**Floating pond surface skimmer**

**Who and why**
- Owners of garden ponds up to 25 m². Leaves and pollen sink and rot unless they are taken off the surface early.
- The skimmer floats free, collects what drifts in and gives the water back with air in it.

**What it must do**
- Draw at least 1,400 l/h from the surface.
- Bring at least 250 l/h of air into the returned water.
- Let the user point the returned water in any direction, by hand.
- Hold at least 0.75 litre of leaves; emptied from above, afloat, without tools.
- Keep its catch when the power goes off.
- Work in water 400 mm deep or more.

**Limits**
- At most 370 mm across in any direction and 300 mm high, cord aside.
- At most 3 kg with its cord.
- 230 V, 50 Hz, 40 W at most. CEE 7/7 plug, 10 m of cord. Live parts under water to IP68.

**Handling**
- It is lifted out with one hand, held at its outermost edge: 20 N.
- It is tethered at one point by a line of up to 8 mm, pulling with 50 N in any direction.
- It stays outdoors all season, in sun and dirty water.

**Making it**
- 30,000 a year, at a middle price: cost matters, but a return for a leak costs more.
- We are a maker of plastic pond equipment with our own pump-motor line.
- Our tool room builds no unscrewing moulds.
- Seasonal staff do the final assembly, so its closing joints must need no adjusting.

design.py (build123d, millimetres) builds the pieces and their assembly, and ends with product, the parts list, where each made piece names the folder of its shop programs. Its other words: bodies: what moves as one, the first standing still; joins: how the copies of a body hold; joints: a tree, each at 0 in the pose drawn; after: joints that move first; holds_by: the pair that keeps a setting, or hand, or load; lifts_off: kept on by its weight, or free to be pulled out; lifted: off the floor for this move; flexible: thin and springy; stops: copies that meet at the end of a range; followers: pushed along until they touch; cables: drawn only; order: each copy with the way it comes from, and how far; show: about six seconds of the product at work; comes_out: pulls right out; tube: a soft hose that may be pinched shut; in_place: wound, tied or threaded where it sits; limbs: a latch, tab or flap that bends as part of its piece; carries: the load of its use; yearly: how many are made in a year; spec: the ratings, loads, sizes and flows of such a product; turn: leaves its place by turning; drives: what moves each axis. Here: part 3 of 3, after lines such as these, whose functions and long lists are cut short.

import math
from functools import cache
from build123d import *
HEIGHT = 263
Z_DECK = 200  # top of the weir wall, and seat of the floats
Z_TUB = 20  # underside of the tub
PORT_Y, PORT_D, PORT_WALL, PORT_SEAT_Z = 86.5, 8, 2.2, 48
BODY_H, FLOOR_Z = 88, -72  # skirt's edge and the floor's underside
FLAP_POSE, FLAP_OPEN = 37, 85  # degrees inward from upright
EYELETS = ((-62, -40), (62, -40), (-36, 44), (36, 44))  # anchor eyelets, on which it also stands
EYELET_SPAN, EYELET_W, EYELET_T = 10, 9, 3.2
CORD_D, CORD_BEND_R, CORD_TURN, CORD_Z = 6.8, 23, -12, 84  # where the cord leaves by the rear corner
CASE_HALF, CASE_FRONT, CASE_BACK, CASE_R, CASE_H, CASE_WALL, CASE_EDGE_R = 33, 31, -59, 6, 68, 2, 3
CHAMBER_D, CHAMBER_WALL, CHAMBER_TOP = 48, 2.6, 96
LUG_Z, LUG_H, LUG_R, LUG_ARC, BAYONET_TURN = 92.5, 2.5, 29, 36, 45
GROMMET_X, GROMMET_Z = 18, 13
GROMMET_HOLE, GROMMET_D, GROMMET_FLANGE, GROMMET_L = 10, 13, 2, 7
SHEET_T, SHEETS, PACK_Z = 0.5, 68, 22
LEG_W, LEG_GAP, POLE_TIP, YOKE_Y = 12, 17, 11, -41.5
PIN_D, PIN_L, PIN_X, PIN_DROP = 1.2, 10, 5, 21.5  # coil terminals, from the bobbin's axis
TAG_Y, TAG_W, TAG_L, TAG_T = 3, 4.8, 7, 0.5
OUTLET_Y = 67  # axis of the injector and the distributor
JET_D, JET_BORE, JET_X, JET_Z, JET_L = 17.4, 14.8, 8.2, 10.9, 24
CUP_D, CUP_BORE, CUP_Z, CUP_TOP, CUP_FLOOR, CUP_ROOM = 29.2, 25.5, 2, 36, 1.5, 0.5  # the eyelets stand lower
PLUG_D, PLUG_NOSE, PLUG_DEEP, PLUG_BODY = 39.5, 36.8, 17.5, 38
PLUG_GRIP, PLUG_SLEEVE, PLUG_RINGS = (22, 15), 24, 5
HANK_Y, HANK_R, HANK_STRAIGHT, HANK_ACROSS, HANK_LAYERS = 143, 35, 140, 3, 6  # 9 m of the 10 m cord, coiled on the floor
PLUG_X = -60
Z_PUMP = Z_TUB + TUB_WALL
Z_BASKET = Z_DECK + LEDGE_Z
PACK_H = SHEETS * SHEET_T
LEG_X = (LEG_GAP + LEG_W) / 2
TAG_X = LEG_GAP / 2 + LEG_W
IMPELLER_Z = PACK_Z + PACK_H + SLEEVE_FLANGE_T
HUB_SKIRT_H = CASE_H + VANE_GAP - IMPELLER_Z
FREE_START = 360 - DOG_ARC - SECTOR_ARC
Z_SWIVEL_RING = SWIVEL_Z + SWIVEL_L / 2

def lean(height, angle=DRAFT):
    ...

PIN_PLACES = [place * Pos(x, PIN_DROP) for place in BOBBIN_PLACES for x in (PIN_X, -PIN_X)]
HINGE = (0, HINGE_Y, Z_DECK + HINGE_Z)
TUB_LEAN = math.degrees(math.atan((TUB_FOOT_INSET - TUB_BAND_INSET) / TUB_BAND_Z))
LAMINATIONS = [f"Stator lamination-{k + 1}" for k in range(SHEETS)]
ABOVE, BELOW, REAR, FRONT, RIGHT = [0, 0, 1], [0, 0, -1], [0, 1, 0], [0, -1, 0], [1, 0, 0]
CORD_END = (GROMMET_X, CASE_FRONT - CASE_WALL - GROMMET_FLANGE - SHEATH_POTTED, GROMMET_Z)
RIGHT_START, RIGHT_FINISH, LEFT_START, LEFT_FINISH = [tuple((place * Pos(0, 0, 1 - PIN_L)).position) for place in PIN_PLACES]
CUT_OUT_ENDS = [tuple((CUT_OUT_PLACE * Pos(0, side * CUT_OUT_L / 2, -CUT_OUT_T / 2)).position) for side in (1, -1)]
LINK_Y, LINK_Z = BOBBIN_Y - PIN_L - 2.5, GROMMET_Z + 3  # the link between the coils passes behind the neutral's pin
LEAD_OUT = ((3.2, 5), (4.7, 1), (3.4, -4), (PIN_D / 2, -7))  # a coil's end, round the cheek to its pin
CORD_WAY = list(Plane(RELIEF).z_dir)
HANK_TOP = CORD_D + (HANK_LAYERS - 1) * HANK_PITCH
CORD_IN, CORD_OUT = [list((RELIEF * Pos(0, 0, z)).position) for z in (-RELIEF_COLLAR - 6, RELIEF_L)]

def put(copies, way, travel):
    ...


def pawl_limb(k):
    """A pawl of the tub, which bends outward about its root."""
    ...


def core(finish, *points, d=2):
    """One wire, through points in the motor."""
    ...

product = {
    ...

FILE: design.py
    "joints": [
        # In the pond its foam lifts the flap shut, and a drop of 8 mm in the well holds it open; dry, it falls to its stop
        {"name": "flap", "type": "hinge", "on": "frame", "moves": "flap", "at": HINGE, "axis": [-1, 0, 0], "range": [-FLAP_POSE, FLAP_OPEN - FLAP_POSE], "holds_by": "posed"},
        {"name": "rotor", "type": "hinge", "on": "frame", "moves": "rotor", "at": [0, 0, Z_PUMP + PACK_Z + PACK_H / 2], "axis": ABOVE},
        {"name": "free start", "type": "hinge", "on": "rotor", "moves": "impeller", "at": [0, 0, Z_PUMP + IMPELLER_Z + HUB_SKIRT_H], "axis": ABOVE, "range": [0, FREE_START], "holds_by": "load"},
        {"name": "outlet", "type": "turn-slide", "on": "frame", "moves": "distributor", "at": [0, OUTLET_Y, Z_SWIVEL_RING], "axis": BELOW,
         "range": {"slide": [0, CUP_TOP - Z_TUB + 4], "turn": [-180, 180]}, "comes_out": True, "lifted": True, "holds_by": ["Swivel O-ring-1", "Distributor-1"]},
        {"name": "basket", "type": "slide", "on": "frame", "moves": "basket", "at": [0, 0, Z_BASKET], "axis": ABOVE, "range": [0, 120], "comes_out": True, "lifts_off": True, "after": {"flap": -FLAP_POSE}},
    ],
    "limbs": [pawl_limb(k) for k in range(3)],
    "followers": [{"joint": f"pawl {k + 1}", "between": [f"pawl {k + 1}", "Distributor-1"], "toward": -1} for k in range(3)],
    "stops": [
        {"joint": "flap", "at": -FLAP_POSE, "between": ["Weir flap-1", "Upper housing-1"]},
        {"joint": "flap", "at": FLAP_OPEN - FLAP_POSE, "between": ["Weir flap-1", "Upper housing-1"]},
        {"joint": "free start", "at": 0, "between": ["Impeller-1", "Rotor sleeve-1"]},
        {"joint": "free start", "at": FREE_START, "between": ["Impeller-1", "Rotor sleeve-1"]},
        {"joint": "basket", "at": 0, "between": ["Basket-1", "Upper housing-1"]},
    ],
    # Two poles at 50 Hz give 3,000 rpm. Of the 37 W taken at the working point, 24 W reach the impeller; the rotor pulls out at 0.126 N m.
    "drives": [{"joint": "rotor", "by": [LAMINATIONS[SHEETS // 2], "Rotor magnet-1"], "rated": 0.075, "peak": 0.12, "speed": 18000}],
    # Afloat it weighs 1.9 kg, and the floats hold 0.4 kg in reserve. At rest the shut flap stands 2 over the pond; running, the
    # crowns stand 28 over it. Wide open, the flap's edge lies 28 under the water at rest, more than the working flow of 1,600 l/h needs.
    "carries": [{"on": ["Basket-1"], "newtons": 9}],  # 0.9 litres of wet leaves
    # One rail: 230 V 50 Hz, 0.3 A, from the plug, which is also the switch; fuse and 30 mA breaker are the house's.
    # There is no driver, brake or sensor.
    # Live: cord, thermal cut-out, right coil's start; neutral: left coil's start, cord; earth: cord, tag on the pack.
    # The link joins the two finishes, so that the flux runs up one leg, through the rotor and down the other.
    "cables": [
        {"d": CORD_D, "finish": "black rubber", "through": [
            ["frame", [*CORD_END[:2], Z_PUMP + GROMMET_Z], REAR],
            ["frame", [GROMMET_X, CASE_FRONT + GROMMET_L, Z_PUMP + GROMMET_Z], REAR],
            ["frame", [GROMMET_X, CASE_FRONT + GROMMET_L + CORD_BEND_R, Z_PUMP + GROMMET_Z + CORD_BEND_R], ABOVE],
            ["frame", [GROMMET_X, CASE_FRONT + GROMMET_L + CORD_BEND_R, Z_TUB + CORD_Z - CORD_BEND_R], ABOVE],
            ["frame", CORD_IN, CORD_WAY],
            ["frame", CORD_OUT, CORD_WAY],
            ["frame", [GROMMET_X + 14, HANK_Y - 2, Z_TUB + CORD_Z - 30], BELOW],
            ["frame", [HANK_STRAIGHT / 2 - 5, HANK_Y - HANK_R, HANK_TOP + CORD_D / 2 - 1], [1, 0, 0]]]},
        {"d": CORD_D, "finish": "black rubber", "through": [
            ["frame", [HANK_STRAIGHT / 2 - 5, HANK_Y + HANK_R - 2 * CORD_D + 1, PLUG_D / 2], [-1, 0, 0]],
            ["frame", [PLUG_X + PLUG_BODY + PLUG_SLEEVE, HANK_Y, PLUG_D / 2], [-1, 0, 0]]]},
        core("brown plastic", CORD_END, (LEG_X + 1, -11, GROMMET_Z - 2), CUT_OUT_ENDS[0]),
        core("brown plastic", CUT_OUT_ENDS[1], (LEG_X + 3, YOKE_Y - 2, GROMMET_Z - 2), RIGHT_START),
        core("brown plastic", RIGHT_FINISH, (0, LINK_Y, LINK_Z), (PIN_X - LEG_X, LINK_Y, LINK_Z), LEFT_FINISH),
        core("blue plastic", CORD_END, (6, -16, GROMMET_Z - 5), (2 * PIN_X - LEG_X, YOKE_Y + 2, GROMMET_Z - 4), LEFT_START),
        core("#9ab52a plastic", CORD_END, (4, -10, GROMMET_Z - 3), (-LEG_X, -6, GROMMET_Z - 2), (-TAG_X - TAG_T, TAG_Y, PACK_Z - TAG_L + 2)),
        *[core("copper", *[tuple((place * Pos(0, y, z)).position) for y, z in LEAD_OUT], d=0.4) for place in PIN_PLACES],
    ],
    "order": [
        {"put": ["Tub-1"]},
        {"group": "pump", "steps": [
            {"put": ["Motor case-1"]},
            {"group": "stator", "steps": [
                {"put": [LAMINATIONS[0]]},
                *[put(copy, ABOVE, 10) for copy in LAMINATIONS[1:]],
                *[step for k in (1, 2) for step in (
                    {"group": f"winding {k}", "steps": [
                        {"put": [f"Terminal pin-{2 * k - 1}", f"Terminal pin-{2 * k}"]},
                        put(f"Bobbin-{k}", REAR, 10),  # moulded round its pins
                        {"put": [f"Stator coil-{k}"], "in_place": "wound"},
                        *([put("Thermal cut-out-1", BELOW, 10), {"put": ["Cut-out tape-1"], "in_place": "wound"}] if k == 1 else [])]},
                    put(f"@winding {k}", REAR, 60))],
                put("Earth tag-1", [-1, 0, 0], 15)]},
            {"put": ["Cord grommet-1"], "path": [[0, -12, 0], [0, 0, -30]]},
            {"put": ["Cord tie-1"], "in_place": "tied"},
            put("@stator", BELOW, 80),
            {"put": ["Potting resin-1"], "in_place": "poured"},
            put("Motor base-1", BELOW, 10),
            put("End bush-1", ABOVE, 90),
            {"group": "running unit", "steps": [
                {"put": ["Shaft-1"]},
                put("Shaft clip-1", RIGHT, 10),
                put("Thrust washer-2", ABOVE, 85),
                {"group": "rotor", "steps": [{"put": ["Rotor magnet-1"]}, put("Rotor sleeve-1", ABOVE, 70),  # moulded through the magnet
                                             put("Impeller-1", ABOVE, 35)]},
                put("@rotor", ABOVE, 85),
                put("Thrust ring-1", ABOVE, 20),
                put("Thrust washer-1", ABOVE, 20),
                put("Shaft clip-2", RIGHT, 5)]},
            put("@running unit", ABOVE, 90),
            {"group": "cap", "steps": [{"put": ["Pump cap-1"]}, put("End bush-2", BELOW, 15), put("Cap O-ring-1", BELOW, 10)]},
            {**put("@cap", ABOVE, 20), "turn": {"at": [0, 0, Z_PUMP + CHAMBER_TOP], "axis": ABOVE, "angle": BAYONET_TURN}},
            {"group": "pipe", "steps": [{"put": ["Elbow-1"]}, put("Union nut-1", FRONT, 25), put("Pipe flange-1", FRONT, 25), put("Outlet gasket-1", FRONT, 20),
                                        put("Injector-1", BELOW, 20), put("Swivel O-ring-1", BELOW, 10)]},
            put("@pipe", REAR, 30)]},
        put("@pump", ABOVE, 130),
        # the relief is on the cord before its end is potted; it is clamped, and dropped into its notch
        {"group": "relief", "steps": [{"put": ["Strain relief-1"]}, {"put": ["Relief clamp-1"], "in_place": "tied"}]},
        put("@relief", [0, lean(1, TUB_LEAN), 1], 40),
        {"group": "upper housing", "steps": [
            {"put": ["Upper housing-1"]},
            put("Intake washer-1", BELOW, 25),
            *[step for k in (1, 2, 3) for step in (
                {"group": f"float {k}", "steps": [{"put": [f"Float base-{k}"]}, put(f"Float top-{k}", ABOVE, 10)]},
                put(f"@float {k}", ABOVE, 90))],
            # the hose is threaded down through the rear float and its pocket, and takes the nozzle while its end still stands out on top
            {"put": ["Air hose-1"], "in_place": "threaded"},
            put(["Air nozzle-1", "Blanking plug-1", "Blanking plug-2", "Badge-1"], ABOVE, 25)]},
        put("@upper housing", ABOVE, 140),  # the hose's lower end goes on the branch first, and its slack folds into the loop
        put("Distributor-1", BELOW, 30),
        put("Filter foam-1", ABOVE, 130),
        put("Basket-1", ABOVE, 120),
        {"group": "flap", "steps": [{"put": ["Weir flap-1"]}, put(["Flap insert-1", "Flap insert-2"], [0, 1, -lean(1, FLAP_POSE)], 15)]},
        {**put("@flap", FRONT, 60), "turn": {"at": HINGE, "axis": [-1, 0, 0], "angle": -FLAP_POSE}},
        put("Cord hank-1", REAR, 100),  # cord and plug are one lead, whose end is potted in with the stator
        {"put": ["Mains plug-1", "Plug contacts-1"], "path": [[0, 0, 50], [0, 80, 0]]},
    ],
    "show": [
        {"move": {"rotor": 720, "flap": FLAP_OPEN - FLAP_POSE - 8}, "seconds": 1.2, "steady": True},
        {"move": {"rotor": 1800, "flap": 5, "outlet.turn": 180}, "seconds": 1.6, "steady": True},
        {"move": {"rotor": 2160, "flap": -FLAP_POSE, "free start": 130}, "seconds": 1},
        {"move": {"basket": 110}, "seconds": 1.2},
        {"move": {"basket": 0}, "seconds": 1},
    ],
    "spec": {
        # The housings flood; IP68 is the potted motor's
        "size": [332, 297, HEIGHT], "grams": 2680, "volts": 230, "watts": 40, "ip": 68, "rpm": 3000, "use": "outdoor, wet",
        # lifted out by one float; tethered by one eyelet
        "loads": [{"on": "Float top-2", "newtons": 20, "way": ABOVE}, {"on": "Tub-1", "newtons": 50, "way": [0, -1, -1], "at": [*EYELETS[1], EYELET_T]}],
        # The impeller's tip runs at 6.3 m/s: 2 m of head when shut off, and 2,500 l/h only with a free outlet. Pipe and injector
        # take 1 m at the working point of 1,600 l/h and 0.075 N m. The throat's 3.6 m/s then make 0.31 m of suction, against 0.15 m of depth
        # and 0.04 m in the hose, and draw about 300 l/h of air; the air begins at 1,150 l/h.
        "flows": [
            *[{"of": "water", "bar": 0.2, "in": [0, 0, Z_DECK + FLOOR_Z], "out": [x, OUTLET_Y + JET_L - 2, JET_Z], "bore": 6} for x in (JET_X, -JET_X)],
            {"of": "air", "bar": 0.02, "in": [0, PORT_Y, Z_DECK + PORT_SEAT_Z + 3], "out": [-JET_X, OUTLET_Y + JET_L - 2, JET_Z], "bore": 2},
        ],
    },
}
